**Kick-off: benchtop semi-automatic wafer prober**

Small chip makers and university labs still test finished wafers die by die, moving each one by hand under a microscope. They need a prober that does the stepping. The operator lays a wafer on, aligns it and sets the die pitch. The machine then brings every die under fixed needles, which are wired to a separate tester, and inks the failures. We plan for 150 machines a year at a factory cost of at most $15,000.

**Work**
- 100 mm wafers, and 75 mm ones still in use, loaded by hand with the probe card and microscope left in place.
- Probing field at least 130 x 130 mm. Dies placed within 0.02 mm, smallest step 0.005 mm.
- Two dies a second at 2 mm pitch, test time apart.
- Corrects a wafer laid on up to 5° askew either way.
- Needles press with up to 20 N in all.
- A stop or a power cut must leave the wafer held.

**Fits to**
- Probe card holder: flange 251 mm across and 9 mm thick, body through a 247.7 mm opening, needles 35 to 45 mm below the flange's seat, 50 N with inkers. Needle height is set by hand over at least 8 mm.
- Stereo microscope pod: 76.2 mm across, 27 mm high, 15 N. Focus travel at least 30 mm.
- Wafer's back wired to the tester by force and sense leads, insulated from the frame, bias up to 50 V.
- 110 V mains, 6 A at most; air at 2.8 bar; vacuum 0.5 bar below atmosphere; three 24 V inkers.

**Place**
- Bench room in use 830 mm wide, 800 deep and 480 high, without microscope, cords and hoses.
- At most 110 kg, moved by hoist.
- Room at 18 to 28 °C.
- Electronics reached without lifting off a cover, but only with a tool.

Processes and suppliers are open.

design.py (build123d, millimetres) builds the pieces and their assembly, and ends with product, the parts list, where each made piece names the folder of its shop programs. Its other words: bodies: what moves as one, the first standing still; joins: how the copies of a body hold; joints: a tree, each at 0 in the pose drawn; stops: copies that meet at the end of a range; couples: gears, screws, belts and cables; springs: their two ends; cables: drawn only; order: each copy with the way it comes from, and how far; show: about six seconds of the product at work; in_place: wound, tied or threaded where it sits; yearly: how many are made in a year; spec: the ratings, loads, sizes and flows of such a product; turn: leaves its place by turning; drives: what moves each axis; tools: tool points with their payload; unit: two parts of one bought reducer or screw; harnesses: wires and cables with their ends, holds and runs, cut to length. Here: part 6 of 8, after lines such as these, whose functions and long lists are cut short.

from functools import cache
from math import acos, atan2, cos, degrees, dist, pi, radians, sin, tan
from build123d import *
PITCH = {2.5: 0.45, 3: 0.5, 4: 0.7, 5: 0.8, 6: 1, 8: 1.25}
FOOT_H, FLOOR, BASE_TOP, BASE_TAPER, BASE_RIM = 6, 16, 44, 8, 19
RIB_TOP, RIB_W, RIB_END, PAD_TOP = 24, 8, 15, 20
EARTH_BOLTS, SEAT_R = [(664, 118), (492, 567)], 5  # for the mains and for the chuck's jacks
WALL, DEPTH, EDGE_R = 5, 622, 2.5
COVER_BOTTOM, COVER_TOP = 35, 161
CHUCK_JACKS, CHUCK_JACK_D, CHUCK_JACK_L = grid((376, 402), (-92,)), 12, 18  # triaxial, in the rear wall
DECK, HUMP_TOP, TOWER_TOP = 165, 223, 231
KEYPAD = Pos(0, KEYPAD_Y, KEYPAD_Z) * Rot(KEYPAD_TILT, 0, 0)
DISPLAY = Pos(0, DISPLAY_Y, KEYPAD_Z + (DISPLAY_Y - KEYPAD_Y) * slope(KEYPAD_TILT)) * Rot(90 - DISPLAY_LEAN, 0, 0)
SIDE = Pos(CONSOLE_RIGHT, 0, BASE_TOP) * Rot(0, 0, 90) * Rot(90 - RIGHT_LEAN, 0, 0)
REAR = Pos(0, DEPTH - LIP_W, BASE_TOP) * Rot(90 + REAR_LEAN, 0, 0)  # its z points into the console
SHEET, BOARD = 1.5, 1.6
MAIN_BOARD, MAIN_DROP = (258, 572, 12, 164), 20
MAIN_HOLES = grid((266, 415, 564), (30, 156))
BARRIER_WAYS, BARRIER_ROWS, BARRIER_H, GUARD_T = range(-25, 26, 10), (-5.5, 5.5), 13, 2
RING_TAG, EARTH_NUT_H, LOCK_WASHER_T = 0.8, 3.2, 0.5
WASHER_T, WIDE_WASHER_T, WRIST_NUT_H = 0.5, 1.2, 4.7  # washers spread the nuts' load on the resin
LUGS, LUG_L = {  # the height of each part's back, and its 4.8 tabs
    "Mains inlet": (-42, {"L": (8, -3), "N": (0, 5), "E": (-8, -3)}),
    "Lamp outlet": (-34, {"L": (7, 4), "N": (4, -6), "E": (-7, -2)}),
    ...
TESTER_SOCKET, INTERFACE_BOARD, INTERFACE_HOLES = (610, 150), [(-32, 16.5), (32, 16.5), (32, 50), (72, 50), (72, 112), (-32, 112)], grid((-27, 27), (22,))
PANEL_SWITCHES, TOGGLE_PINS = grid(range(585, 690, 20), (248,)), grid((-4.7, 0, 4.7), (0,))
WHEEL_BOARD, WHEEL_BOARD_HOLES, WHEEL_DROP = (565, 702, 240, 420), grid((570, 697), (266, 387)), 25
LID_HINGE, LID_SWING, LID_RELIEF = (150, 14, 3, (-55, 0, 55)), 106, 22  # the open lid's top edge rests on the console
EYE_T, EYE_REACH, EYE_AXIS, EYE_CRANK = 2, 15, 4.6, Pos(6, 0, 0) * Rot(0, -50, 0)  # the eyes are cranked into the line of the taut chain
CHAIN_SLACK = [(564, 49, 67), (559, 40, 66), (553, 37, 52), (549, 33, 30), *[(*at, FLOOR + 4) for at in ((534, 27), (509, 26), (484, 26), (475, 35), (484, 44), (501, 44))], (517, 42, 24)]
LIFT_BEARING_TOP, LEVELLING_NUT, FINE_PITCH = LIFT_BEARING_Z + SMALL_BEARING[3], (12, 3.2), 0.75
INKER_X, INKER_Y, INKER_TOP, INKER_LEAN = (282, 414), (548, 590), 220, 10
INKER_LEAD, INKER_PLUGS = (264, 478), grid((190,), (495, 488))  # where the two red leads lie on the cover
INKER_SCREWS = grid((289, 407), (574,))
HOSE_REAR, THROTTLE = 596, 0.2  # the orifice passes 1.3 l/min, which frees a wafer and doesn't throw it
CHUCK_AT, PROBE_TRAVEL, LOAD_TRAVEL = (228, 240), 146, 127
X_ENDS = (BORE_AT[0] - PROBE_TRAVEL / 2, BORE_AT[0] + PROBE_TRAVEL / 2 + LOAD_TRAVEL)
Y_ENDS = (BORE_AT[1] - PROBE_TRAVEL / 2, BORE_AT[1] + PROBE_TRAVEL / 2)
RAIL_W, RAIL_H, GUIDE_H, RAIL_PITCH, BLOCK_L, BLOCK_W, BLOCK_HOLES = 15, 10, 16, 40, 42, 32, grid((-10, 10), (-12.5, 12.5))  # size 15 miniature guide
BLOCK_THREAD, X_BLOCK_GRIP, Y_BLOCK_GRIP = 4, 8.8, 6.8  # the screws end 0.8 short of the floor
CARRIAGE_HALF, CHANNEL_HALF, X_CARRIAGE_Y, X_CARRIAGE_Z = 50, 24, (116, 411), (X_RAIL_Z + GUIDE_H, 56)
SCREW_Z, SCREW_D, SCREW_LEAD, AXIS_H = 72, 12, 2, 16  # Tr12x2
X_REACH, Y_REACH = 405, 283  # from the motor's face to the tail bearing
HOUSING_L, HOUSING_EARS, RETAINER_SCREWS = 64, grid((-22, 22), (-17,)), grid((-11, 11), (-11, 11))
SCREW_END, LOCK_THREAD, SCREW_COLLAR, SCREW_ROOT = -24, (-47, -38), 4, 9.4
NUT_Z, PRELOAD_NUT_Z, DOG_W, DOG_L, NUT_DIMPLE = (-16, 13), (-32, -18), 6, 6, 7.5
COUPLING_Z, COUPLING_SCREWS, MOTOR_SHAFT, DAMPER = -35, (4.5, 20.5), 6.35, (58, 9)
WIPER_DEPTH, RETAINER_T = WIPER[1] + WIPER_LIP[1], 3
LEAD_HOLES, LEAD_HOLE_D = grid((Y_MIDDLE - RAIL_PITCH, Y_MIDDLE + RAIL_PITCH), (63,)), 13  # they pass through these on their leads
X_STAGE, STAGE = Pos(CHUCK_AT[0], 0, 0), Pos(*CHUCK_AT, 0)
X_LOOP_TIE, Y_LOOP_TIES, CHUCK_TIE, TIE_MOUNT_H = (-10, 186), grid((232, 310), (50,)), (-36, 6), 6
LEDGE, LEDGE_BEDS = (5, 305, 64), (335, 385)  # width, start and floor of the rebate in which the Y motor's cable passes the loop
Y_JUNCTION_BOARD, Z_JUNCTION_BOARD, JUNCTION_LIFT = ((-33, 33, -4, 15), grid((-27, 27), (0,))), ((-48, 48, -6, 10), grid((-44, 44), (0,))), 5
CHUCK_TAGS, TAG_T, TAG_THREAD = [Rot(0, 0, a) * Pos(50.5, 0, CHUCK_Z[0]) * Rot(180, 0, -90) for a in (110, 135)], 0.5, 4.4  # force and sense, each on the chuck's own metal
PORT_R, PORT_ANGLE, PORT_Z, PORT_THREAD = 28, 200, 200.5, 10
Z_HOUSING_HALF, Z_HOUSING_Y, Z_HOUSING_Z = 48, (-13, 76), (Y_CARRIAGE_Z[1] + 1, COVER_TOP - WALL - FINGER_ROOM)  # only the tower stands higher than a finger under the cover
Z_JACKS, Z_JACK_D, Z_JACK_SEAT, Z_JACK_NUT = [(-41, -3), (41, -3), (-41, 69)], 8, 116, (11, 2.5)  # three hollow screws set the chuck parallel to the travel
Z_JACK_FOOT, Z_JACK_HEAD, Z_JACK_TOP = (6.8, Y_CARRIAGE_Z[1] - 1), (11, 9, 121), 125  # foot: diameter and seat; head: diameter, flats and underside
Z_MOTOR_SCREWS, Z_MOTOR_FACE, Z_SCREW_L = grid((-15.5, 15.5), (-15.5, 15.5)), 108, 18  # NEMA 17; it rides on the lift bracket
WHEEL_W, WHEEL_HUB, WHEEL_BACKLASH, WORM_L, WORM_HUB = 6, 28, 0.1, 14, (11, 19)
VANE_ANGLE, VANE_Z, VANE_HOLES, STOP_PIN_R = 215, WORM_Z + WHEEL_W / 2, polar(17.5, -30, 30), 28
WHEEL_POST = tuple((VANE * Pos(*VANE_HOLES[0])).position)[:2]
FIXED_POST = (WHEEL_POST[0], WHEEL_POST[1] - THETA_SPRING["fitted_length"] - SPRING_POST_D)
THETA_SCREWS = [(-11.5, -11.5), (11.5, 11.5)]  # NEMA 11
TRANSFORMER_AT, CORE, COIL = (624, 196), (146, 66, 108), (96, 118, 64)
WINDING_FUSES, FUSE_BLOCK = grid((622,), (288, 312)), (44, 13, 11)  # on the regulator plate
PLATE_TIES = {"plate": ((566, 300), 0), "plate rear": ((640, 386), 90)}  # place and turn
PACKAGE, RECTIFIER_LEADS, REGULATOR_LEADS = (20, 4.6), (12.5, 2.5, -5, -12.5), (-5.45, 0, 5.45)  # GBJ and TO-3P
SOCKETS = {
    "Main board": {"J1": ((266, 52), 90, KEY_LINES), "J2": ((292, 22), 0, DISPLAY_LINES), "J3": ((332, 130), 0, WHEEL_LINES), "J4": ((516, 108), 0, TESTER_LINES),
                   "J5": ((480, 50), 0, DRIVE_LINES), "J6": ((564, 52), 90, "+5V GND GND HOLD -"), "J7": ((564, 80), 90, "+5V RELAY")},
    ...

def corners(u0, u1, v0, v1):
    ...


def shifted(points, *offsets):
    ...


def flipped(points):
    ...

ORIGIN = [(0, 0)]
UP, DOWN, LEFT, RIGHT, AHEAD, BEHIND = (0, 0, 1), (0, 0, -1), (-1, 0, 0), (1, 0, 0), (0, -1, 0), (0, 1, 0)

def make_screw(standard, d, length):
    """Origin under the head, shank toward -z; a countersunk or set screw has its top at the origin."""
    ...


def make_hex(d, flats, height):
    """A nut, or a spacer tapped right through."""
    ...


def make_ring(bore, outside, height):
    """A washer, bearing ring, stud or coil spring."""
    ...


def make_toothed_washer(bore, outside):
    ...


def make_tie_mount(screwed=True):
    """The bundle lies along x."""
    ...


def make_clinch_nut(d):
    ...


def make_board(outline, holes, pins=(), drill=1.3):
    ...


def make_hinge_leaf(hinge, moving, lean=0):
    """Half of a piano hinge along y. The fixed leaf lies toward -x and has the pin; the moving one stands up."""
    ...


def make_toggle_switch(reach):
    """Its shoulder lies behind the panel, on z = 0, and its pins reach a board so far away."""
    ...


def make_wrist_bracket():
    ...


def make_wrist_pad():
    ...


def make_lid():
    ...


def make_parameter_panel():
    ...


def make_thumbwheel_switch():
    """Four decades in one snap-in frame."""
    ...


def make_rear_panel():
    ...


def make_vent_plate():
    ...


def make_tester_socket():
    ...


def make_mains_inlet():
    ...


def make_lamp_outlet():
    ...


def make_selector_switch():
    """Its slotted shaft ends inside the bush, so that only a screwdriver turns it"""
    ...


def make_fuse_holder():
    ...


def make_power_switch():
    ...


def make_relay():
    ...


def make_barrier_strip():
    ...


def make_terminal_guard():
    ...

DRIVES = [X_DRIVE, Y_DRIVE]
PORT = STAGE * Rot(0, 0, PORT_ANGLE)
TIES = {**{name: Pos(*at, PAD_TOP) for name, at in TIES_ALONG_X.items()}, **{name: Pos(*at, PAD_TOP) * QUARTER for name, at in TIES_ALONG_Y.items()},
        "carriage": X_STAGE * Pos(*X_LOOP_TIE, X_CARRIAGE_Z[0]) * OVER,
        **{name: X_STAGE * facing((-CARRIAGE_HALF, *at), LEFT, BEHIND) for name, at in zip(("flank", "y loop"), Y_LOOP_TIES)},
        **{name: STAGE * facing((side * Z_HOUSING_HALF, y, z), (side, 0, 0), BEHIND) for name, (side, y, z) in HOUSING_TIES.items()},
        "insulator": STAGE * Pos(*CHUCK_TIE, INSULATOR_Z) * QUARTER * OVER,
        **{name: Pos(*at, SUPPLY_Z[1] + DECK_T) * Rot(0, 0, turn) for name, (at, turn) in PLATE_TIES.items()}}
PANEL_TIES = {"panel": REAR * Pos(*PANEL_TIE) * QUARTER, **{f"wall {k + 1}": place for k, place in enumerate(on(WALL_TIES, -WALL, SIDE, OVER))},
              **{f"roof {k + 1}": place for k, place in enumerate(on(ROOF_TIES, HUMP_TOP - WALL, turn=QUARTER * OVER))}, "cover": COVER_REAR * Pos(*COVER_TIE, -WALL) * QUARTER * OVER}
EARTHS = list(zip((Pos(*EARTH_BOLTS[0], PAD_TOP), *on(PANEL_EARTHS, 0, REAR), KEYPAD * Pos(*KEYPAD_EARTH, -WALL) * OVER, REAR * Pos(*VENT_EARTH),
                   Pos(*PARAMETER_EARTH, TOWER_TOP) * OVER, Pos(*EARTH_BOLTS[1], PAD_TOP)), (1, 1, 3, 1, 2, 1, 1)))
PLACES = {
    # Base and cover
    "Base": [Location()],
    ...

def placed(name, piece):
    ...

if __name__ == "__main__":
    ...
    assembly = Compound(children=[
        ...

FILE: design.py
        *placed("Main wall screw", make_screw("ISO7380", 3, 10)),  # Main wall screw
        *placed("Main board spacer", make_hex(3, 5.5, MAIN_DROP)),  # Main board spacer
        *placed("Main board", make_board(flipped(corners(*MAIN_BOARD)), flipped(MAIN_HOLES))),  # Main board
        *placed("Main board screw", make_screw("ISO7045", 3, 6)),  # Main board screw
        *placed("Parameter panel", make_parameter_panel()),  # Parameter panel
        *placed("Panel screw", make_screw("ISO7380", 3, 16)),  # Panel screw
        *placed("Panel washer", make_ring(3.2, 7, WASHER_T)),  # Panel washer
        *placed("Panel nut", make_hex(3, 5.5, 2.4)),  # Panel nut
        *placed("Parameter earth screw", make_screw("ISO7380", 4, 16)),  # Parameter earth screw
        *placed("Thumbwheel switch", make_thumbwheel_switch()),  # Thumbwheel switch
        *placed("Mode switch", make_toggle_switch(WHEEL_DROP + 3)),  # Mode switch
        *placed("Mode switch nut", make_hex(6, 10, 3)),  # Mode switch nut
        *placed("Thumbwheel spacer", make_hex(3, 5.5, WHEEL_DROP)),  # Thumbwheel spacer
        *placed("Thumbwheel panel screw", make_screw("ISO7380", 3, 12)),  # Thumbwheel panel screw
        *placed("Thumbwheel board", make_board(corners(*WHEEL_BOARD), WHEEL_BOARD_HOLES, shifted(TOGGLE_PINS, *PANEL_SWITCHES))),  # Thumbwheel board
        *placed("Thumbwheel board screw", make_screw("ISO7045", 3, 6)),  # Thumbwheel board screw
        *placed("Lid", make_lid()),  # Lid
        *placed("Lid hinge fixed leaf", make_hinge_leaf(LID_HINGE, False)),  # Lid hinge fixed leaf
        *placed("Lid hinge moving leaf", make_hinge_leaf(LID_HINGE, True)),  # Lid hinge moving leaf
        *placed("Panel hinge screw", make_screw("ISO7380", 3, 5)),  # Panel hinge screw
        *placed("Lid hinge nut", make_clinch_nut(3)),  # Lid hinge nut
        *placed("Lid hinge screw", make_screw("ISO7380", 3, 8)),  # Lid hinge screw
        *placed("Rear panel", make_rear_panel()),  # Rear panel
        *placed("Vent plate", make_vent_plate()),  # Vent plate
        *placed("Rear panel screw", make_screw("ISO7380", 3, 10)),  # Rear panel screw
        *placed("Rear panel washer", make_ring(3.2, 7, WASHER_T)),  # Rear panel washer
        *placed("Rear panel nut", make_hex(3, 5.5, 2.4)),  # Rear panel nut
        *placed("Mains inlet", make_mains_inlet()),  # Mains inlet
        *placed("Inlet screw", make_screw("ISO7380", 3, 8)),  # Inlet screw
        *placed("Inlet nut", make_hex(3, 5.5, 2.4)),  # Inlet nut
        *placed("Lamp outlet", make_lamp_outlet()),  # Lamp outlet
        *placed("Selector switch", make_selector_switch()),  # Selector switch
        *placed("Selector nut", make_hex(10, 16, 5)),  # Selector nut
        *placed("Fuse holder", make_fuse_holder()),  # Fuse holder
        *placed("Lamp fuse holder", make_fuse_holder()),  # Lamp fuse holder
        *placed("Fuse holder nut", make_hex(12, 18, 6)),  # Fuse holder nut
        *placed("Power switch", make_power_switch()),  # Power switch
        *placed("Power switch nut", make_hex(12, 18, 6)),  # Power switch nut
        *placed("Lamp relay", make_relay()),  # Lamp relay
        *placed("Barrier strip", make_barrier_strip()),  # Barrier strip
        *placed("Rear part screw", make_screw("ISO7380", 3, 6)),  # Rear part screw
        *placed("Terminal guard", make_terminal_guard()),  # Terminal guard
        *placed("Guard screw", make_screw("ISO7045", 3, 8)),  # Guard screw
        *placed("Panel earth screw", make_screw("ISO7380", 4, 12)),  # Panel earth screw
        *placed("Vent earth screw", make_screw("ISO7380", 4, 12)),  # Vent earth screw
        *placed("Panel tie mount", make_tie_mount(False)),  # Panel tie mount
        *placed("Tester socket", make_tester_socket()),  # Tester socket
        *placed("Socket screw", make_screw("ISO7380", 3, 8)),  # Socket screw
        *placed("Interface board", make_board(INTERFACE_BOARD, INTERFACE_HOLES)),  # Interface board
        *placed("Interface board screw", make_screw("ISO7045", 3, 6)),  # Interface board screw
        *placed("Wrist bracket", make_wrist_bracket()),  # Wrist bracket
        *placed("Wrist bracket screw", make_screw("ISO4762", 5, 20)),  # Wrist bracket screw
        *placed("Wrist bracket washer", make_ring(5.3, 15, WIDE_WASHER_T)),  # Wrist bracket washer
        *placed("Wrist bracket nut", make_hex(5, 8, WRIST_NUT_H)),  # Wrist bracket nut
        *placed("Wrist earth washer", make_toothed_washer(5.3, 10)),  # Wrist earth washer
        *placed("Wrist earth nut", make_hex(5, 8, 2.5)),  # Wrist earth nut
        *placed("Wrist pad", make_wrist_pad()),  # Wrist pad
        *placed("Pad screw", make_screw("ISO7045", 4, 12)),  # Pad screw
    ])


ALLOY, CAST_ALLOY, SHEET_ALLOY = "aluminium 6061-T6", "aluminium A356", "aluminium 5052-H32"
RESIN, BRONZE, TURNING_STEEL = "cast polyurethane", "bronze CuSn12", "free-cutting steel 11SMnPb30"
CREAM, ORANGE, WHITE, GREY, ANODISED, SATIN = "#f2efdc paint", "#ec5a16 paint", "#e9e8e4 paint", "#d6d9d6 paint", "black anodised", "aluminium"
SENSOR, THRUST_BEARING = "two-wire inductive sensor 24 x 8 x 8 for all metals, range 2.5, 24 V, with lead", "angular contact ball bearing 708, 8 x 22 x 7, of a preloaded pair"
QUARTER_TURN = "quarter-turn latch M16x1.5 with T-head, stops and spring detents at both ends, for a 10 spanner"
CROSSED_ROLLERS = "crossed roller bearing 20 x 36 x 8, preloaded and sealed, static moment 40 Nm"
BLACK, BLACKENED, STAINLESS, NICKEL, ZINC, DARK_STEEL, BARE_BOARD = "black plastic", "blackened steel", "stainless steel", "nickel", "zinc steel", "#45454b paint", "#aaa77c plastic"


def made(name, material, finish, **more):
    return {name: {"folder": name.lower().replace(" ", "_"), "material": material, "finish": finish, **more}}


def bought(name, what, *look, **more):
    return {name: {"bought": what, **dict(zip(("finish", "material", "grams"), look)), **more}}


def thread(male, d, start, end, pitch=None):
    return {"male": male, "d": d, "pitch": pitch or PITCH[d], "from": start, "to": end}


def tapped(points, d, start, end):
    return [thread(False, d, (*at, start), (*at, end)) for at in points]


def lead_screw_threads(reach):
    return [thread(True, SCREW_D, (0, 0, -HOUSING_L - SCREW_COLLAR), (0, 0, -reach), SCREW_LEAD), thread(True, 8, *[(0, 0, z) for z in LOCK_THREAD], 1)]


def copies(*names):
    """All copies of each piece; a copy's or a group's name stands for itself."""
    return [copy for name in names for copy in ([f"{name}-{k + 1}" for k in range(len(PLACES[name]))] if name in PLACES else [name])]


def share(k, parts, *names):
    """The k-th of so many equal shares of each piece's copies."""
    return [copy for name in names for n in [len(PLACES[name]) // parts] for copy in copies(name)[k * n:(k + 1) * n]]


def joined(first, second, how):
    ours, theirs = copies(first), copies(second)
    return [[copy, theirs[k * len(theirs) // len(ours)], how] for k, copy in enumerate(ours)]


def put(way, travel, *names):
    return {"put": copies(*names), "from": way, "travel": travel}


def inside(way, travel, *names):
    """Comes up from under the console, and then goes in against the way."""
    return {"put": copies(*names), "path": [[round(travel * v, 3) for v in way], [0, 0, -TOWER_TOP]]}


def group(name, first, *steps):
    return {"group": name, "steps": [{"put": copies(first)}, *steps]}


def out_of(frame, side=1):
    return [round(side * v, 5) for v in Plane(frame).z_dir]


def spot(frame, *point):
    return [round(v, 3) for v in (frame * Pos(*(point or (0, 0, 0)))).position]


def chain_way():
    """From the base's eye over the floor, and in line into the console's."""
    foot, head = (eye * EYE_CRANK * Pos(EYE_REACH, 0, EYE_AXIS) for eye in PLACES["Chain eye"])
    return [*[["frame", at] for at in (spot(foot), *CHAIN_SLACK)], *[["console", spot(head, out, 0, 0)] for out in (8, 0)]]


def joint(name, kind, carrier, moves, frame, axis, **more):
    return {"name": name, "type": kind, "on": carrier, "moves": moves, "at": spot(frame), "axis": axis, **more}


def rail_steps(axis, way, edge, push):
    """Two rails; their blocks are pushed along to reach the screws up to the edge."""
    screws = copies(f"{axis} rail screw")
    near = [copy for copy, place in zip(screws, PLACES[f"{axis} rail screw"]) if place.position.dot(Vector(way)) < edge]
    return [*[put(UP, 60, *share(k, 2, f"{axis} rail", f"{axis} guide block")) for k in (0, 1)],
            {**put(UP, 60, *near), "aside": {block: [push * v for v in way] for block in copies(f"{axis} guide block")}},
            put(UP, 60, *[copy for copy in screws if copy not in near])]


def drive_steps(k, axis, **more):
    """One lead screw drive, built aside and set down on its dowels."""
    motor, tail = out_of(DRIVES[k]), out_of(DRIVES[k], -1)
    own = lambda *names: share(k, 2, *names)
    one = lambda n, *names: share(2 * k + n, 4, *names)
    return [
        group(f"{axis} nut", f"{axis} nut bracket", put(motor, 40, *own("Lead nut")), put(out_of(PLACES["Nut set screw"][k]), 20, *own("Nut set screw")), put(motor, 10, *one(0, "Wiper"))),
        group(f"{axis} preload nut", own("Preload nut")[0], put(tail, 10, *one(1, "Wiper"))),
        group(f"{axis} tail", own("Tail block")[0], put(motor, 10, f"{axis} buffer-2")),
        group(f"{axis} drive", own("Drive housing")[0],
              *[put(tail, 30, *one(n, "Thrust bearing outer ring", "Thrust bearing inner ring")) for n in (1, 0)],
              put(tail, 20, *one(0, "Bearing retainer")), put(tail, 20, *one(0, "Retainer screw"), f"{axis} buffer-1"), put(tail, 60, f"{axis} lead screw"),
              *[put(motor, 60, copy) for copy in own("Bearing spacer", "Locknut", "Coupling")],
              put(motor, 40, f"{axis} motor case", f"{axis} motor shaft"), put(motor, 100, *own("Stage motor screw")), put(motor, 20, *own("Damper")),
              put(UP, 40, *own("Coupling set screw", "Damper set screw")),
              *[put(tail, 200, copy) for copy in (f"@{axis} nut", *own("Nut spring"), f"@{axis} preload nut")],
              put(tail, 20, f"@{axis} tail"), put(tail, 20, *own("Tail bearing outer ring", "Tail bearing inner ring")), put(tail, 10, *own("Tail clip")),
              put(tail, 20, *one(1, "Bearing retainer")), put(tail, 20, *one(1, "Retainer screw"))),
        put(UP, 60, *own("Housing dowel")), {**put(UP, 100, f"@{axis} drive"), **more}, put(UP, 60, *own("Housing screw", "Tail screw"))]


def tie_mounts(*ties):
    """The mounts, and then their screws."""
    return [f"{name}-{list(TIES).index(tie) + 1}" for name in ("Tie mount", "Tie mount screw") for tie in ties]


def tie_steps(way, *ties):
    mounts = tie_mounts(*ties)
    return [put(way, 40, *mounts[:len(ties)]), put(way, 40, *mounts[len(ties):])]


def junction_steps(k, axis, way):
    spacers, screws = (share(k, 2, name) for name in JUNCTION_FIXINGS)
    return [put(way, 20, *spacers), put(way, 20, f"{axis} junction board"), put(way, 20, *screws)]


def panel_mounts(*ties):
    return [f"Panel tie mount-{list(PANEL_TIES).index(tie) + 1}" for tie in ties]


def earth_stack(k):
    """The washers and nuts of the k-th earth stud, from its foot."""
    return [copy for n in (0, 1) for copy in share(2 * k + n, 2 * len(EARTHS), "Earth washer", "Earth nut")]


def earth_steps(k):
    return [put(out_of(EARTHS[k][0]), 20, copy) for copy in earth_stack(k)]


DRIVE_FIXED = ("Drive housing", "Housing screw", "Housing dowel", "Thrust bearing outer ring", "Bearing retainer", "Retainer screw", "Tail block", "Tail bearing outer ring", "Tail screw", "Stage motor screw")
DRIVE_TURNING = ("Thrust bearing inner ring", "Tail bearing inner ring", "Tail clip", "Bearing spacer", "Locknut", "Coupling", "Coupling set screw", "Damper", "Damper set screw")
DRIVE_NUT = ("Lead nut", "Nut set screw", "Preload nut", "Nut spring", "Wiper")
JUNCTION_FIXINGS = ("Junction spacer", "Junction screw")
LIFT_TURNING, LIFT_SCREWS = ("Lift bearing inner ring", "Lift pulley"), copies("Levelling screw", "Knob screw")
LIFT_POSTS = copies("Post", "Knob post")
WALL_HOLDS, ROOF_HOLDS = ([name for name in PANEL_TIES if name.startswith(side)] for side in ("wall", "roof"))
KEY_CAPS, FOCUS_SLEEVES = copies("Key", "Stop key"), copies("Long focus sleeve", "Short focus sleeve")
X_RANGE, Y_RANGE = [end - CHUCK_AT[0] for end in X_ENDS], [end - CHUCK_AT[1] for end in Y_ENDS]
KEY_UP, KEY_DOWN, INWARD, OUTWARD = out_of(KEYPAD), out_of(KEYPAD, -1), out_of(REAR), out_of(REAR, -1)


def heading(frame, way):
    return [round(v, 4) for v in ((frame * Pos(*way)).position - frame.position).normalized()]


def header(board, ref, **more):
    return {"board": f"{board} board-1", "ref": ref, **more}


def terminal(name, k, by, at, out, row=None, **more):
    """An end on the k-th copy, given in the piece's own frame."""
    place = PLACES[name][k - 1]
    return {"on": f"{name}-{k}", "by": by, "at": spot(place, *at), "out": heading(place, out), **({"row": heading(place, row)} if row else {}), **more}


def sensor_lead(name, k=1):
    return terminal(name, k, "lead", (20, 0, 1.5), RIGHT, BEHIND, pitch=1.2)


def motor_lead(axis, at, out, row=UP):
    return terminal(f"{axis} motor case", 1, "lead", at, out, row, pitch=1.6)


def package_leads(name, k, leads):
    places = [(x, -PACKAGE[0] - 1, 3) for x in leads]
    return terminal(name, k, "solder", (0, *places[0][1:]), UP, RIGHT, pins={str(n + 1): spot(PLACES[name][k - 1], *at) for n, at in enumerate(places)})


def fuse_tag(name, side):
    return terminal(f"{name} winding fuse", 1, "solder", (side * (FUSE_BLOCK[0] / 2 + 4), 0, 5.8), (side, 0, 0.2))


def barb(name, k, **more):
    return terminal(f"{name} barb", k, "fitting", (0, 0, 10), UP, **more)


def lug(name, pin, out):
    """An insulated receptacle, or for earth a soldered joint. The way out is given in the rear panel's frame."""
    back, places = LUGS[name]
    return {**terminal(name, 1, "solder" if pin in ("E", "coil", "return") else "flag 4.8", (*places[pin], back + LUG_L * back / abs(back)), UP), "out": heading(REAR, out)}


def fork(row, way, **more):
    return terminal("Barrier strip", 1, "fork", (BARRIER_ROWS[row], BARRIER_WAYS[way], 7), (LEFT, RIGHT)[row], UP, **more)


def earth_ring(k, out, under=0):
    """A ring on the k-th earth stud, with so many others under it."""
    return terminal("Earth washer", 2 * k + 2, "ring M4", (0, 0, LOCK_WASHER_T + under * RING_TAG), out, UP)


def ties(d, *names, **more):
    """Ties round a bundle of that thickness."""
    mounts = {name: (tie_mounts(name)[0], TIES[name]) if name in TIES else (panel_mounts(name)[0], PANEL_TIES[name]) for name in names}
    return {name: {"tie": copy, "at": spot(place, 0, 0, TIE_MOUNT_H + d / 2), "along": heading(place, RIGHT), **more} for name, (copy, place) in mounts.items()}


def lead_hole(k):
    """Silicone beds a sensor's lead in its hole through the X carriage's left wall, below the nut bracket's flag."""
    y, z = LEAD_HOLES[k]
    return {"by": "glue", "on": "X carriage-1", "at": spot(X_STAGE, 5 - CARRIAGE_HALF, y, z - LEAD_HOLE_D / 2 + 2), "along": LEFT, "after": "Y sensor screw-4"}


def cores(board, ref, pins, colours, amps):
    """From these pins of a board's connector to the pins of one end, in their order."""
    nets = SOCKETS[f"{board} board"][ref][2].split()
    return [[nets[pin - 1], str(pin), str(k + 1), colour, amps] for k, (pin, colour) in enumerate(zip(pins, colours.split()))]


def fan(board, ref, pins, end, size, colours, amps):
    return [[net, f"{ref}.{pin}", f"{end}.{far}", f"{size} {colour}", amps] for net, pin, far, colour, _ in cores(board, ref, pins, colours, amps)]


def cable(board, ref, pins, end, kind, colours, amps):
    return {"kind": f"{len(pins)}x{kind} cable", "from": ref, "to": end, "cores": cores(board, ref, pins, colours, amps)}


def motor_cable(ref, pins, end, kind, amps):
    """The fifth core is the common, which carries both phases."""
    lead = cable("Driver", ref, pins, end, kind, PHASES, amps)
    lead["cores"][-1][-1] = round(1.41 * amps, 1)
    return lead


def loom(pins, end, size, colours, amps, first=1):
    """Fine-stranded wires from the driver board to a junction board's plug, from that pin on."""
    return [[net, f"J4.{pin}", f"{end}.{first + k}", f"{size} flex {colour}", common(net, amps)] for k, (net, pin, _, colour, _) in enumerate(cores("Driver", "J4", pins, colours, amps))]


def common(net, amps):
    """A motor's common carries both phases."""
    return round(1.41 * amps, 1) if net in ("Y24", "Z24", "T24") else amps


def motor_plug(axis, board, ref, lead, run, size, amps, holds={}):
    wires = [[*wire[:4], common(wire[0], amps)] for wire in fan(board, ref, range(1, 6), "motor", size, PHASES, amps)]
    return {"name": f"{axis} motor", "after": STAGE_BUILT, "ends": {ref: header(board, ref), "motor": motor_lead(axis, *lead)}, "holds": holds, "runs": [["motor", *run, ref]], "wires": wires}


def sensor_plug(name, board, ref, lead, run, holds={}):
    return {"name": name, "after": STAGE_BUILT, "ends": {ref: header(board, ref), "sensor": lead}, "holds": holds, "runs": [["sensor", *run, ref]],
            "cables": [cable(board, ref, (1, 2), "sensor", "0.08 robot", PAIR, 0.01)]}


def ribbon(board, ref, main_ref, exits, run, after, colours="grey", **more):
    nets, colours = SOCKETS["Main board"][main_ref][2].split(), colours.split()
    return {"name": f"{board} ribbon", "after": after, "ends": {"main": header("Main", main_ref, exit=exits[0]), "far": header(board, ref, exit=exits[1])},
            "runs": [{"via": ["main", *run, "far"], **more}],
            "cables": [{"kind": f"{'rainbow ' * (len(colours) > 1)}ribbon {len(nets)}-way", "from": "main", "to": "far",
                        "cores": [[net, str(k + 1), str(k + 1), colours[k % len(colours)], 0.2 if net in ("+5V", "GND") else 0.01] for k, net in enumerate(nets)]}]}


def jumper(name, net, colour, first, run, second):
    return {"name": name, "after": "Earth washer-4", "ends": {"a": first, "b": second}, "runs": [["a", *run, "b"]], "wires": [[net, "a.1", "b.1", f"AWG18 {colour}", 3 * (net != "PE")]]}


def hose(first, second):
    return {"kind": "yellow PU hose 4x2.5", "d": 4, "from": first, "to": second}


PHASES, PAIR, RAINBOW = "black green red blue white", "brown blue", "brown red orange yellow green blue violet grey white black"
WINDINGS = [(24, "Drive", "AWG16", 7.2), (9, "Logic", "AWG18", 3.6)]  # rail, fuse, wire and current
UP_THE_WALL, CONSOLE_BUILT, CONSOLE_HUNG, COVER_ON = heading(SIDE, BEHIND), "Main board screw-6", "Wall hinge screw-4", "@cover"
STAGE_BUILT = "Chuck nut-2"
HARNESSES = [
    # Mains: inlet, fuse, power switch, voltage selector, barrier strip, transformer. The relay feeds the lamp outlet from the 110 V tap, by a fuse of its own.
    # Two wires that end on one tab share a piggyback receptacle
    jumper("Inlet to fuse", "L", "brown", lug("Mains inlet", "L", (1, 0, 0.3)), [65], lug("Fuse holder", "in", (-1, 0, 0.5))),
    jumper("Fuse to switch", "FUSED", "brown", lug("Fuse holder", "out", (-1, -0.3, 0.7)), [170, spot(REAR, 545, 64, 58), spot(REAR, 500, 36, 44)], lug("Power switch", "in", (0.8, 0, 1))),
    jumper("Switch to selector", "SWITCHED", "brown", lug("Power switch", "out", (0.3, 0.3, 1)), [50, spot(REAR, 474, 42, 48)], lug("Selector switch", "common", (-0.3, -1, 0.4))),
    jumper("Selector to lamp fuse", "TAP110", "red", lug("Selector switch", "110", (1, -0.3, 0.4)), [140, spot(REAR, 570, 60, 66)], lug("Lamp fuse holder", "in", (-0.3, 0.5, 1))),
    jumper("Lamp fuse to strip", "TAP110", "red", lug("Lamp fuse holder", "in", (0, 1, 0.1)), [70, spot(REAR, 608, 60, 24)], fork(0, 1)),
    jumper("Lamp fuse to relay", "LAMP110", "red", lug("Lamp fuse holder", "out", (0, -0.2, 1)), [55], lug("Lamp relay", "common", (1, -0.3, 0.6))),
    jumper("Selector to strip", "TAP220", "orange", lug("Selector switch", "220", (1, -0.5, 0.2)), [150, spot(REAR, 535, 62, 40), spot(REAR, 590, 64, 22)], fork(0, 2)),
    jumper("Inlet to strip", "N", "white", lug("Mains inlet", "N", (1, -0.3, 0.2)), [105, spot(REAR, 575, 71, 32)], fork(0, 3)),
    jumper("Inlet to outlet", "N", "white", lug("Mains inlet", "N", (-0.2, -1, 0.6)), [40], lug("Lamp outlet", "N", (0.3, 0.6, 1))),
    jumper("Relay to outlet", "LAMP", "black", lug("Lamp relay", "make", (-1, -0.1, 0.1)), [40], lug("Lamp outlet", "L", (1, 0.2, 0.7))),
    jumper("Outlet earth", "PE", "green-yellow", lug("Lamp outlet", "E", (-0.2, 0.2, 1)), [70, spot(REAR, 522, 62, 66)], lug("Mains inlet", "E", (-0.4, -0.4, 1))),
    jumper("Inlet earth", "PE", "green-yellow", lug("Mains inlet", "E", (0.2, 1, 0.2)), [75, spot(REAR, 541, 98, 38), spot(REAR, 548, 97, 14)], earth_ring(1, (-1, 0.25, 0))),
    {"name": "Keypad earth", "after": "Wrist earth washer-1", "holds": ties(3.6, *WALL_HOLDS),
     "ends": {"panel": earth_ring(2, (-0.3, -1, 0)), "keypad": earth_ring(3, (1, -0.8, 0)), "wrist": terminal("Wrist earth washer", 1, "ring M5", (0, 0, LOCK_WASHER_T), RIGHT, UP)},
     "runs": [["keypad", 78, "wall 3", 111, "wall 4", 111, "wall 5", 111, "wall 6", 95, spot(REAR, 712, 76, 25), spot(REAR, 682, 64, 22), "panel"],
              ["wrist", 46, "wall 1", 100, "wall 2", 81, "wall 3"]],
     "wires": [["PE", "panel.1", f"{end}.1", "AWG18 green-yellow"] for end in ("keypad", "wrist")]},
    {**jumper("Vent earth", "PE", "green-yellow", earth_ring(2, (-1, 0.15, 0), 2), [75, spot(REAR, 655, 104, 15), spot(REAR, 660, 134, 14)], earth_ring(4, (-1, -0.2, 0))), "after": "@vent"},
    {**jumper("Parameter earth", "PE", "green-yellow", earth_ring(4, (0.1, 1, 0.28), 1), [55, "roof 2", 101, "roof 1", 75], earth_ring(5, (0, -1, 0.3))),
     "after": panel_mounts(*ROOF_HOLDS)[-1], "holds": ties(2.4, *ROOF_HOLDS)},

    {"name": "Mains", "after": CONSOLE_HUNG,
     "ends": {**{net: fork(1, way) for way, net in enumerate(("110", "220", "N"), 1)}, "stud": earth_ring(2, (0.5, -1, 0), 1), "base": earth_ring(0, (0.3, -1, 0)),
              "primary": terminal("Transformer", 1, "lead", (15, -COIL[1] / 2, 78), AHEAD, RIGHT, pitch=8)},
     "holds": ties(6, "panel", "rim 1", "rim 2", "rim 3", "rim 4", "rim 5"),
     "runs": [*[[end, length, "panel"] for end, length in (("110", 35), ("220", 40), ("N", 50), ("stud", 50))], {"via": ["panel", 116, "rim 5"], "cover": "sleeve"},
              {"via": ["rim 5", 107, "rim 4", 107, "rim 3", 107, "rim 2", 107, "rim 1"], "cover": "ties"}, ["rim 1", 150, [695, 92, 60], [655, 108, 96], "primary"], ["rim 1", 80, [690, 88, 32], "base"]],
     "wires": [["TAP110", "110.1", "primary.1", "AWG18 red", 2.5], ["TAP220", "220.1", "primary.2", "AWG18 red", 1.3], ["N", "N.1", "primary.3", "AWG18 white", 2.5],
               ["PE", "stud.1", "base.1", "AWG18 green-yellow"]]},
    # Both windings are fused on the regulator plate, rectified on the heat sink and smoothed on the supply board: 24 V for the drives, and 5 V for the logic.
    # As far as the reservoirs, the wires carry 1.8 times the direct current.
    {"name": "Rectifiers", "after": "@regulator plate",
     "ends": {"secondary": terminal("Transformer", 1, "lead", (-15, 46, 2 + (CORE[2] + COIL[2]) / 2), UP, RIGHT, pitch=5), "J1": header("Supply", "J1"),
              **{f"fuse {volts} {end}": fuse_tag(name, side) for volts, name, _, _ in WINDINGS for end, side in (("in", -1), ("out", 1))},
              "bridge 24": package_leads("Rectifier", 1, RECTIFIER_LEADS), "bridge 9": package_leads("Rectifier", 2, RECTIFIER_LEADS)},
     "holds": {**ties(7, *PLATE_TIES), "fork": {"at": [622, 432, 72], "along": BEHIND}},
     "runs": [["secondary", 150, [575, 248, 136], [536, 280, 122], "plate"], ["plate", 130, [590, 326, 113], [632, 352, 113], "plate rear", 70, "fork"], ["J1", 55, "fork"],
              ["plate", 33, "fuse 24 in"], ["plate", 33, "fuse 9 in"], ["fuse 24 out", 130, [676, 312, 113], "plate rear"], ["fuse 9 out", 95, [664, 332, 113], "plate rear"],
              ["fork", 48, "bridge 24"], ["fork", 95, [618, 478, 70], "bridge 9"]],
     "wires": [wire for k, (volts, _, size, amps) in enumerate(WINDINGS) for ac, dc in [(("white", "orange"), ("blue", "yellow"))[k]] for wire in (
         [f"WINDING{volts}", f"secondary.{2 * k + 1}", f"fuse {volts} in.1", f"{size} {ac}", amps], [f"AC{volts}A", f"fuse {volts} out.1", f"bridge {volts}.2", f"{size} {ac}", amps],
         [f"AC{volts}B", f"secondary.{2 * k + 2}", f"bridge {volts}.3", f"{size} {ac}", amps],
         [f"RAW{volts}", f"J1.{2 * k + 1}", f"bridge {volts}.1", f"{size} {dc}", amps], ["GND", f"J1.{2 * k + 2}", f"bridge {volts}.4", f"{size} black", amps])]},
    {"name": "Regulator", "after": "@supply board", "ends": {"J5": header("Supply", "J5"), "regulator": package_leads("Logic regulator", 1, REGULATOR_LEADS)},
     "runs": [["J5", 50, "regulator"]], "wires": fan("Supply", "J5", (2, 3, 1), "regulator", "AWG20", "black red yellow", 2)},
    {"name": "Drive supply", "after": "@supply board", "ends": {"J2": header("Supply", "J2"), "driver": header("Driver", "J1")},
     "runs": [["J2", 60, "driver"]], "wires": fan("Supply", "J2", (1, 2), "driver", "AWG18", "orange black", 4)},
    {"name": "Logic supply", "after": CONSOLE_HUNG, "ends": {"J3": header("Supply", "J3"), "main": header("Main", "J6")}, "holds": ties(5, "sink 1", "sink 2"),
     "runs": [["J3", 122, [678, 400, 66], [697, 422, 45], "sink 1", 56.5, "sink 2", 140, [697, 576, 55], [678, 577, 88], "main"]],
     "wires": [*fan("Supply", "J3", (1, 2, 3), "main", "AWG20", "red black black", 2), ["HOLD", "J3.4", "main.4", "AWG20 violet", 0.02]]},
    {"name": "Relay coil", "after": CONSOLE_BUILT,
     "ends": {"J7": header("Main", "J7"), "coil": {**lug("Lamp relay", "coil", (1, 0, 0.2)), "row": heading(REAR, AHEAD),
                                                   "pins": {str(k + 1): lug("Lamp relay", pin, UP)["at"] for k, pin in enumerate(("coil", "return"))}}},
     "runs": [["J7", 135, [660, 566, 112], "coil"]], "cables": [cable("Main", "J7", (1, 2), "coil", 0.14, PAIR, 0.2)]},
    ribbon("Key", "J1", "J1", (AHEAD, RIGHT), [175, [722, 236, 93], [722, 137, 93], [722, 132, 115]], CONSOLE_BUILT, dressed=True),
    ribbon("Display", "J1", "J2", (UP_THE_WALL, heading(DISPLAY, AHEAD)), [215, [700, 292, 140], [640, 292, 140], [640, 226, 140]], CONSOLE_BUILT, RAINBOW, dressed=True),
    ribbon("Thumbwheel", "J1", "J3", (UP_THE_WALL, RIGHT), [75], CONSOLE_BUILT),
    ribbon("Interface", "J1", "J4", (UP_THE_WALL, RIGHT), [50], CONSOLE_BUILT),
    ribbon("Driver", "J2", "J5", (UP_THE_WALL, RIGHT), [300, [670, 478, 165], [590, 478, 160]], CONSOLE_HUNG),
    {"name": "X drive", "after": "@supply board",
     "ends": {"J3": header("Driver", "J3"), "J4": header("Supply", "J4"), "motor": motor_lead("X", (28.25, 0, 38), RIGHT), "left": sensor_lead("X limit sensor"),
              "right": sensor_lead("X limit sensor", 2), "lane": sensor_lead("Lane sensor"), "reed": terminal("Interlock switch", 1, "lead", (7, 0, 3), RIGHT, BEHIND, pitch=1.5)},
     "holds": {**ties(3, "front 1", "front 2", "interlock", "lane tie"), **ties(5.5, "front 3", "aisle 1"), **ties(9, "aisle 2", "aisle 3", "aisle 4")},
     "runs": [["left", 80, [142, 105, 27], "front 1", 126, "front 2", 132, [370, 70, 28], "front 3", 130, [500, 52, 28], "aisle 1", 93, "aisle 2"], ["right", 100, [386, 100, 27], "front 3"],
              ["reed", 65, [590, 50, 36], "interlock", 125, [565, 112, 30], [534, 132, 30], "aisle 2"], ["motor", 71, "aisle 2"],
              {"via": ["aisle 2", 134, [542, 225, 30], "aisle 3", 66, "aisle 4"], "cover": "ties"},
              ["aisle 4", 150, [543, 408, 56], [580, 434, 78], "J3"], ["aisle 4", 80, [537, 386, 48], [546, 378, 62], "J4"],
              ["lane", 66, "lane tie", 210, [480, 392, 34], [520, 404, 34], [570, 440, 74], "J3"]],
     "cables": [motor_cable("J3", (1, 2, 4, 5, 3), "motor", 0.34, 2), cable("Driver", "J3", (6, 7), "left", 0.08, PAIR, 0.01),
                cable("Driver", "J3", (9, 10), "right", 0.08, PAIR, 0.01), cable("Driver", "J3", (11, 12), "lane", 0.08, PAIR, 0.01), cable("Supply", "J4", (1, 2), "reed", 0.08, PAIR, 0.02)]},
    # With no current the first valve passes the vacuum from its top port to the chuck, so that a stop or a power cut leaves the wafer held.
    # Switched on, it joins the chuck to the second valve, which vents it through its filter, or blows through the throttle.
    # The wafer's back reaches the tester by two coaxial leads, force and sense, which touch no board and end on tags of their own. Their screens end short of the tags, and are the tester's guard.
    # The loom with both travelling loops unplugs at all its ends.
    {"name": "Stage", "after": "Motor driver screw-8",
     "ends": {"J4": header("Driver", "J4"), "y": header("Y junction", "J1"), "z": header("Z junction", "J1"), "valve": barb("Valve", 1), "chuck": barb("Chuck", 1),
              **{f"{end} tag": terminal("Chuck tag", k, "solder", (8, 0, TAG_T), (1, 0, 0.7)) for k, end in enumerate(("force", "sense"), 1)},
              **{end: terminal("Chuck jack", k, "SMA", (0, 0, -CHUCK_JACK_L), DOWN, after=COVER_ON) for k, end in enumerate(("force", "sense"), 1)}},
     "holds": {**ties(9.5, "stage", "bay 3", "bay 2", "bay 1", "x loop", "carriage", "flank"), **ties(8, "y loop", "loop top"), **ties(6, "left", "left low"),
               **ties(4, "chuck hose"), **ties(3.2, "insulator", "coax")},
     "runs": [["valve", 125, "chuck hose", 125, [490, 420, 31], "stage"], {"via": ["J4", 270, [575, 527, 95], [520, 480, 70], [502, 410, 50], "stage"], "cover": "ties"},
              {"via": ["stage", 75, "bay 3", 106, "bay 2", 118, "bay 1", 102, [190, 304, 32], "x loop"], "cover": "ties"},
              {"via": ["x loop", 324, "carriage"], "cover": "braid"}, ["carriage", 95, [172, 192, 36], "flank", 78.5, "y loop"],
              ["flank", 62, spot(X_STAGE, -78, 258, 58), "y"],
              {"via": ["y loop", 225, [168, 350, 52], [168, 388, 88], [168, 345, 125], "loop top"], "cover": "braid"}, ["loop top", 34.5, "left"],
              ["loop top", 62, spot(STAGE, -62, 26, 115), "left low", 100, spot(STAGE, -54, 80, 116), spot(STAGE, -38, 95, 127), "z"],
              ["stage", 110, [488, 420, 30], "coax"], *[["coax", length, [470, 520, 90], [x + 20, 540, 118], end] for end, length, (x, _) in zip(("force", "sense"), (215, 190), CHUCK_JACKS)],
              ["left", 112, spot(STAGE, -48, -22, 160), "insulator"], ["insulator", 46, "force tag"], ["insulator", 34, "sense tag"],
              ["left", 118, spot(PORT, PORT_R + 28, 0, COVER_TOP + 5), "chuck"]],
     "wires": [*loom((1, 2, 3, 4, 13), "y", "AWG24", PHASES, 1.5), *loom(range(16, 20), "y", "AWG26", f"{PAIR} {PAIR}", 0.01, 6),
               *loom((5, 6, 7, 8, 14), "z", "AWG26", PHASES, 1), *loom((9, 10, 11, 12, 15), "z", "AWG26", PHASES, 0.7, 6), *loom(range(20, 24), "z", "AWG26", f"{PAIR} {PAIR}", 0.01, 11)],
     "cables": [hose("valve", "chuck"), *[{"kind": "flexible miniature coax", "d": 1.8, "from": end, "to": f"{end} tag", "amps": amps} for end, amps in (("force", 0.5), ("sense", 0.001))]]},
    motor_plug("Y", "Y junction", "J2", ((28.25, 0, 30), RIGHT), [80, [178, 430, 68], "ledge 2", 50.5, "ledge 1", 120, spot(X_STAGE, -84, 262, 84)], "AWG22", 1.5,
               {f"ledge {k}": {"by": "glue", "on": "X carriage-1", "at": spot(X_STAGE, LEDGE[0] / 2 - CARRIAGE_HALF, y, LEDGE[2] + LEDGE[0] / 2), "along": BEHIND} for k, y in enumerate(LEDGE_BEDS, 1)}),
    motor_plug("Z", "Z junction", "J2", ((-8, 21, 12), BEHIND, RIGHT), [48], "AWG26 flex", 1),
    motor_plug("Theta", "Z junction", "J3", ((14, 0, 28), RIGHT, BEHIND), [48, "right", 100, spot(STAGE, 44, 80, 123)], "AWG26 flex", 0.7, ties(2.6, "right")),
    sensor_plug("Y front limit", "Y junction", "J3", sensor_lead("Y limit sensor"), [42, spot(X_STAGE, -CHANNEL_HALF, LEAD_HOLES[0][0], 60), "hole", 64], {"hole": lead_hole(0)}),
    sensor_plug("Y rear limit", "Y junction", "J4", sensor_lead("Y limit sensor", 2), [47, "hole", 64], {"hole": lead_hole(1)}),
    sensor_plug("Z home", "Z junction", "J4", sensor_lead("Z home sensor"), [85, spot(STAGE, 40, 77, 110)]),
    sensor_plug("Theta home", "Z junction", "J5", sensor_lead("Theta home sensor"), [95, spot(STAGE, -68, -12, 110), "left low", 115, spot(STAGE, -45, 86, 122)], ties(6, "left low")),
    {"name": "Jack earth", "after": "Chuck jack nut-2", "holds": ties(5.5, "rear", after=COVER_ON),
     "ends": {"base": {**earth_ring(6, (-1, 0.2, 0)), "after": COVER_ON}, **{f"shell {k}": terminal("Jack earth tag", k, "solder", (14, 0, TAG_T), (1, 0, 0.7)) for k in (1, 2)}},
     "runs": [["base", 39, "rear"], ["rear", 150, [392, 580, 60], "shell 1"], ["rear", 140, [408, 580, 60], "shell 2"]],
     "wires": [["PE", "base.1", f"shell {k}.1", "AWG18 green-yellow"] for k in (1, 2)]},
    {"name": "Valve link", "after": "Valve barb-4", "ends": {"blow": barb("Valve", 3), "vent": barb("Valve", 2)},
     "runs": [["blow", 200, [412, 502, 50], [395, 545, 66], [378, 588, 50], "vent"]], "cables": [hose("blow", "vent")]},
    {"name": "Vacuum and air", "after": "Column screw-4", "holds": ties(7, "hoses"),
     "ends": {"vacuum in": barb("Manifold", 1), "air in": barb("Manifold", 2), "vacuum": barb("Valve", 4), "air": barb("Throttle", 1)},
     "runs": [*[[end, length, [116, 580, 80], [160, HOSE_REAR, 45], "hoses"] for end, length in (("vacuum in", 295), ("air in", 290))],
              ["hoses", 160, [332, 582, 60], [348, 562, 104], "vacuum"], ["hoses", 145, [400, HOSE_REAR, 34], "air"]],
     "cables": [hose("vacuum in", "vacuum"), hose("air in", "air")]},
    {"name": "Valves", "after": "Motor driver screw-8",
     "ends": {"J5": header("Driver", "J5"), **{end: terminal("Solenoid valve", k, "lead", (10.5, 0, 38), RIGHT, BEHIND, pitch=2) for k, end in enumerate(("release", "blow"), 1)}},
     "runs": [["J5", 150, [430, 522, 62], "release"], ["J5", 90, "blow"]],
     "cables": [cable("Driver", "J5", (1, 2), "release", 0.14, PAIR, 0.1), cable("Driver", "J5", (3, 4), "blow", 0.14, PAIR, 0.1)]},
    # Three pairs of jacks feed the inkers, the fourth takes the edge sensor.
    {"name": "Inker jacks", "after": "Inker jack nut-8",
     "ends": {"J6": header("Driver", "J6", after=COVER_ON, fitted_in_place=True), **{f"jack {k}": terminal("Inker jack", k, "solder", (0, 0, -18), DOWN) for k in range(1, 9)},
              "strip": {"by": "strip", "at": [sum(INKER_X) / 2, INKER_SCREWS[0][1] + 2, COVER_TOP - WALL], "along": UP}},
     "holds": {**ties(5.5, "rear", after=COVER_ON), **ties(5.5, "cover", after="Inker box screw-2")},
     "runs": [["J6", 125, [488, 565, 65], "rear", 140, [385, 590, 58], "cover", 57, "strip"], *[["strip", length, f"jack {k}"] for k, length in enumerate((55, 28, 28, 55, 65, 50, 50, 65), 1)]],
     "cables": [cable("Driver", "J6", range(1, 9), "strip", 0.14, RAINBOW, 0.5)],
     "wires": [[net, f"strip.{pin}", f"jack {pin}.1", f"AWG26 {colour}", amps] for net, pin, _, colour, amps in cores("Driver", "J6", range(1, 9), RAINBOW, 0.5)]},
    *[{"name": f"Inker lead {k + 1}", "ends": {"jack": terminal("Inker jack", k + 1, "bullet", (0, 0, -8), UP), "plug": terminal("Inker plug", k + 1, "mould", (0, 0, 2.5), RIGHT)},
       "runs": [["jack", length, [INKER_LEAD[0], INKER_LEAD[1] - 4 * k, COVER_TOP + 1.6], "plug"]],
       "wires": [[net, "jack.1", "plug.1", "AWG16 silicone red", 0.5]]} for k, (net, length) in enumerate((("COILS24", 170), ("INKER1", 195)))],
]

product = {
    "name": "Semi-automatic stepping wafer prober",
    "yearly": 150,
    "pieces": {
        # Base and cover
        **made("Base", "cast iron", "#1c1a18 paint", inside="#3a372d paint", threads=tapped(EARTH_BOLTS, 4, PAD_TOP, PAD_TOP - 10)),
        **bought("Foot", "rubber machine foot 46 x 6 with M8 stud", "black rubber", "rubber", 30, threads=[thread(True, 8, (0, 0, FOOT_H), (0, 0, FLOOR - 1))]),
        **bought("Earth bolt", "ISO4026 M4x20", ZINC),
        **bought("Earth nut", "ISO4032 M4", ZINC),
        **bought("Earth washer", "toothed lock washer 4.3 x 8 x 0.5, DIN 6797 A", ZINC, "steel", 0.1),
        **bought("Tie mount", "screw-on cable tie mount 16 x 10 x 6", BLACK, "PA6", 0.7),
        **bought("Tie mount screw", "ISO7380 M3x8", BLACKENED),
        **made("Glide sheet", "acetal (POM)", BLACK),
        **bought("Glide sheet screw", "ISO7380 M3x8", BLACKENED),
        **made("Cover", RESIN, CREAM),
        **bought("Cover screw", "ISO7380 M3x16", ZINC),
        **bought("Cover pillar", "hexagon spacer M6 x 110 with stud", BLACKENED, "steel", 76, threads=[thread(True, 6, (0, 0, 0), (0, 0, -10))]),
        **bought("Chuck jack", "triaxial bulkhead jack, three lugs, pin and guard to an SMA socket insulated from the shell, 500 V, bush M12x1", NICKEL, "brass", 16, threads=[thread(True, CHUCK_JACK_D, (0, 0, 0), (0, 0, -12), 1)]),
        **bought("Jack earth tag", "solder tag washer 12.2 x 18 x 0.5", NICKEL, "brass", 0.7),
        **bought("Chuck jack nut", "ISO4035 M12x1", NICKEL),
        **made("Asset plate", "acrylic", "#0c3f94 plastic"),
        **made("Rating plate", SHEET_ALLOY, SATIN),
        **made("Service plate", SHEET_ALLOY, "#1c2a5c paint"),
        # X axis and Y axis
        **bought("X rail", "miniature linear guide size 15, rail with two blocks, 386 long", "steel", "steel", 408),
        **bought("X guide block", "miniature linear guide size 15, rail with two blocks, 386 long", "steel", "steel", 59, threads=tapped(BLOCK_HOLES, 3, GUIDE_H, GUIDE_H - BLOCK_THREAD)),
        **bought("X rail screw", "ISO4762 M3x12", BLACKENED),
        **made("X carriage", ALLOY, ANODISED),
        **bought("X block screw", "ISO4762 M3x12", BLACKENED),
        **bought("Y rail", "miniature linear guide size 15, rail with two blocks, 260 long", "steel", "steel", 276),
        **bought("Y guide block", "miniature linear guide size 15, rail with two blocks, 260 long", "steel", "steel", 59, threads=tapped(BLOCK_HOLES, 3, GUIDE_H, GUIDE_H - BLOCK_THREAD)),
        **bought("Y rail screw", "ISO4762 M3x12", BLACKENED),
        **made("Y carriage", ALLOY, ANODISED),
        **bought("Y block screw", "ISO4762 M3x10", BLACKENED),
        **made("Drive housing", ALLOY, ANODISED),
        **bought("Housing screw", "ISO4762 M5x16", BLACKENED),
        **bought("Housing dowel", "ISO2338 4x12"),
        **bought("Thrust bearing outer ring", THRUST_BEARING, "steel", "steel", 8),
        **bought("Thrust bearing inner ring", THRUST_BEARING, "steel", "steel", 4),
        **made("Bearing retainer", SHEET_ALLOY, ANODISED),
        **bought("Retainer screw", "ISO7380 M3x8", BLACKENED),
        **made("X lead screw", "alloy steel 42CrMo4", "steel", threads=lead_screw_threads(X_REACH)),
        **made("Y lead screw", "alloy steel 42CrMo4", "steel", threads=lead_screw_threads(Y_REACH)),
        **made("Bearing spacer", TURNING_STEEL, BLACKENED),
        **bought("Locknut", "ISO4035 M8x1"),
        **bought("Coupling", "friction slip coupling with Oldham disc 19 x 25, bores 6.35, set to 0.15 Nm", SATIN, "aluminium", 20, threads=[thread(False, 3, (0, 9.5, z), (0, MOTOR_SHAFT / 2, z)) for z in COUPLING_SCREWS]),
        **bought("Coupling set screw", "ISO4026 M3x6", BLACKENED),
        **made("Lead nut", BRONZE, "bronze", threads=[thread(False, SCREW_D, (0, 0, NUT_Z[1] - WIPER_DEPTH), (0, 0, NUT_Z[0]), SCREW_LEAD)]),
        **bought("Nut set screw", "ISO4026 M4x6", BLACKENED),
        **made("Preload nut", BRONZE, "bronze", threads=[thread(False, SCREW_D, (0, 0, PRELOAD_NUT_Z[0] + WIPER_DEPTH), (0, 0, PRELOAD_NUT_Z[1] + DOG_L), SCREW_LEAD)]),
        **made("Nut spring", "spring steel", BLACKENED),
        **made("Wiper", "felt", "#d8d2bc plastic"),
        **made("X nut bracket", ALLOY, ANODISED),
        **bought("X bracket screw", "ISO4762 M5x16", BLACKENED),
        **made("Y nut bracket", ALLOY, ANODISED),
        **bought("Y bracket screw", "ISO4762 M4x12", BLACKENED),
        **made("Tail block", ALLOY, ANODISED),
        **bought("Tail bearing outer ring", "BEARING 608"),
        **bought("Tail bearing inner ring", "BEARING 608"),
        **bought("Tail clip", "DIN6799 6"),
        **bought("Tail screw", "ISO4762 M4x16", BLACKENED),
        **bought("X motor case", "five-lead stepper motor NEMA 23 x 76, double shaft, 1.2 Nm 2 A 24 V", "#2a2d30 paint", "steel", 974),
        **bought("X motor shaft", "five-lead stepper motor NEMA 23 x 76, double shaft, 1.2 Nm 2 A 24 V", "steel", "steel", 26),
        **bought("Y motor case", "five-lead stepper motor NEMA 23 x 64, double shaft, 1.0 Nm 1.5 A 24 V", "#2a2d30 paint", "steel", 777),
        **bought("Y motor shaft", "five-lead stepper motor NEMA 23 x 64, double shaft, 1.0 Nm 1.5 A 24 V", "steel", "steel", 23),
        **bought("Stage motor screw", "ISO4762 M4x12", BLACKENED),
        **bought("Damper", "inertia damper 58 x 9 for a 6.35 shaft", SATIN, "aluminium", 90, threads=[thread(False, 4, *[(0, d / 2, DAMPER[1] / 2) for d in (DAMPER[0], MOTOR_SHAFT)])]),
        **bought("Damper set screw", "ISO4026 M4x25", BLACKENED),
        **bought("X buffer", "polyurethane buffer ring 14 x 24 x 4, 90 Shore A", "black rubber", "rubber PU", 1.4),
        **bought("Y buffer", "polyurethane buffer ring 14 x 24 x 6, 90 Shore A", "black rubber", "rubber PU", 2.1),
        **bought("X limit sensor", SENSOR, BLACK, "PBT", 6),
        **bought("Lane sensor", SENSOR, BLACK, "PBT", 6),
        **bought("X sensor screw", "ISO4762 M3x8", BLACKENED),
        **bought("Y limit sensor", SENSOR, BLACK, "PBT", 6),
        **bought("Y sensor screw", "ISO4762 M3x8", BLACKENED),
        **made("Y junction board", "FR4", "green plastic"),
        **made("Z junction board", "FR4", "green plastic"),
        **bought("Junction spacer", "hexagon spacer M3 x 5, stud and tapped hole", NICKEL, "brass", 1.2, threads=[thread(True, 3, (0, 0, 0), (0, 0, -6)), *tapped(ORIGIN, 3, JUNCTION_LIFT, JUNCTION_LIFT - 4)]),
        **bought("Junction screw", "ISO7045 M3x5", ZINC),
        # Z and theta unit
        **made("Z housing", ALLOY, ANODISED, threads=[thread(False, Z_JACK_D, (*at, Z_JACK_SEAT), (*at, Z_HOUSING_Z[0]), FINE_PITCH) for at in Z_JACKS]),
        **bought("Tower label", "self-adhesive polyester label 61 x 16", "white plastic", "PET", 0.27),
        **bought("Z housing screw", "ISO4762 M4x35", BLACKENED),
        **made("Z jack", "stainless steel 303", STAINLESS, threads=[thread(True, Z_JACK_D, (0, 0, Z_JACK_FOOT[1] + 1.2), (0, 0, Z_JACK_HEAD[2] - 2), FINE_PITCH)]),
        **bought("Z jack nut", "thin nut M8x0.75, 11 across flats", NICKEL, "brass", 1.2, threads=[thread(False, Z_JACK_D, (0, 0, Z_JACK_NUT[1]), (0, 0, 0), FINE_PITCH)]),
        **bought("Spindle bush", "rotary stroke ball bearing bush 25 x 37 x 40, preloaded, stroke 12", "steel", "steel", 150),
        **bought("Z motor case", "five-lead stepper motor NEMA 17 x 25 with lead screw Tr6x1 and nut, 0.13 Nm 1 A 24 V", "#2a2d30 paint", "steel", 174, threads=tapped(Z_MOTOR_SCREWS, 3, 0, 4.5)),
        **bought("Z motor screw shaft", "five-lead stepper motor NEMA 17 x 25 with lead screw Tr6x1 and nut, 0.13 Nm 1 A 24 V", "steel", "steel", 9),
        **bought("Z nut", "five-lead stepper motor NEMA 17 x 25 with lead screw Tr6x1 and nut, 0.13 Nm 1 A 24 V", "bronze", "bronze", 11),
        **bought("Z nut screw", "ISO7380 M2.5x8", BLACKENED),
        **bought("Z motor screw", "ISO10642 M3x10", BLACKENED),
        **bought("Guide pin", "hardened and ground dowel pin 6 m6 x 32", "steel", "steel", 7),
        **bought("Z home sensor", SENSOR, BLACK, "PBT", 6),
        **bought("Z sensor screw", "ISO4762 M3x8", BLACKENED),
        **made("Lift bracket", ALLOY, ANODISED, threads=tapped([FIXED_POST], 3, VANE_Z + SHEET, VANE_Z + SHEET - 8)),
        **bought("Guide bush", "miniature stroke ball bearing bush 6 x 10 x 12, preloaded, stroke 12", "steel", "steel", 4),
        **bought("Theta bearing outer ring", CROSSED_ROLLERS, "steel", "steel", 24),
        **bought("Theta bearing inner ring", CROSSED_ROLLERS, "steel", "steel", 14),
        **made("Theta retainer", "stainless steel 304", STAINLESS),
        **bought("Theta retainer screw", "ISO7380 M3x8", BLACKENED),
        **bought("Theta motor case", "five-lead stepper motor NEMA 11 x 32, 0.06 Nm 0.7 A 24 V", "#2a2d30 paint", "steel", 102, threads=tapped(THETA_SCREWS, 2.5, 0, 4)),
        **bought("Theta motor shaft", "five-lead stepper motor NEMA 11 x 32, 0.06 Nm 0.7 A 24 V", "steel", "steel", 8),
        **bought("Theta motor screw", "ISO4762 M2.5x8", BLACKENED),
        **made("Worm", "alloy steel 42CrMo4", "steel"),
        **bought("Worm set screw", "ISO4026 M3x3", BLACKENED),
        **made("Worm wheel", BRONZE, "bronze", threads=tapped([WHEEL_POST], 3, VANE_Z, VANE_Z - WHEEL_W)),
        **bought("Wheel set screw", "ISO4026 M4x4", BLACKENED),
        **made("Theta vane", "steel DC01", ZINC),
        **bought("Vane screw", "ISO7380 M3x6", BLACKENED),
        **bought("Theta stop pin", "ISO2338 3x20"),
        **made("Spring post", "stainless steel 303", STAINLESS, threads=[thread(True, 3, (0, 0, 0), (0, 0, -6.5))]),
        **made("Theta spring", "spring steel", BLACKENED),
        **bought("Theta home sensor", SENSOR, BLACK, "PBT", 6),
        **bought("Theta sensor screw", "ISO4762 M3x8", BLACKENED),
        **made("Spindle", "steel C45", "steel"),
        **made("Spindle cap", TURNING_STEEL, BLACKENED),
        **bought("Spindle cap screw", "ISO7380 M5x10", BLACKENED),
        **made("Insulator", "ceramic machinable", "white plastic"),
        **bought("Insulator dowel", "ISO2338 3x8"),
        **bought("Insulator washer", "ISO7089 M3", ZINC),
        **bought("Insulator screw", "ISO4762 M3x8", ZINC),
        **bought("Chuck barb", "hose barb M5 x 10 with seal ring, for 4 x 2.5 hose", "brass", "brass", 3, threads=[thread(True, 5, (0, 0, 0), (0, 0, -PORT_THREAD))]),
        **bought("Chuck seal", "ORING 6x1.5"),
        **made("Chuck", "brass C360", "gold"),
        **bought("Chuck screw", "ISO4762 M2.5x16", BLACKENED),
        **bought("Chuck tag", "solder tag M2.5", NICKEL, "brass", 0.2),
        **bought("Tag washer", "toothed lock washer 2.7 x 5.5 x 0.5, DIN 6797 A", "bronze", "bronze", 0.06),
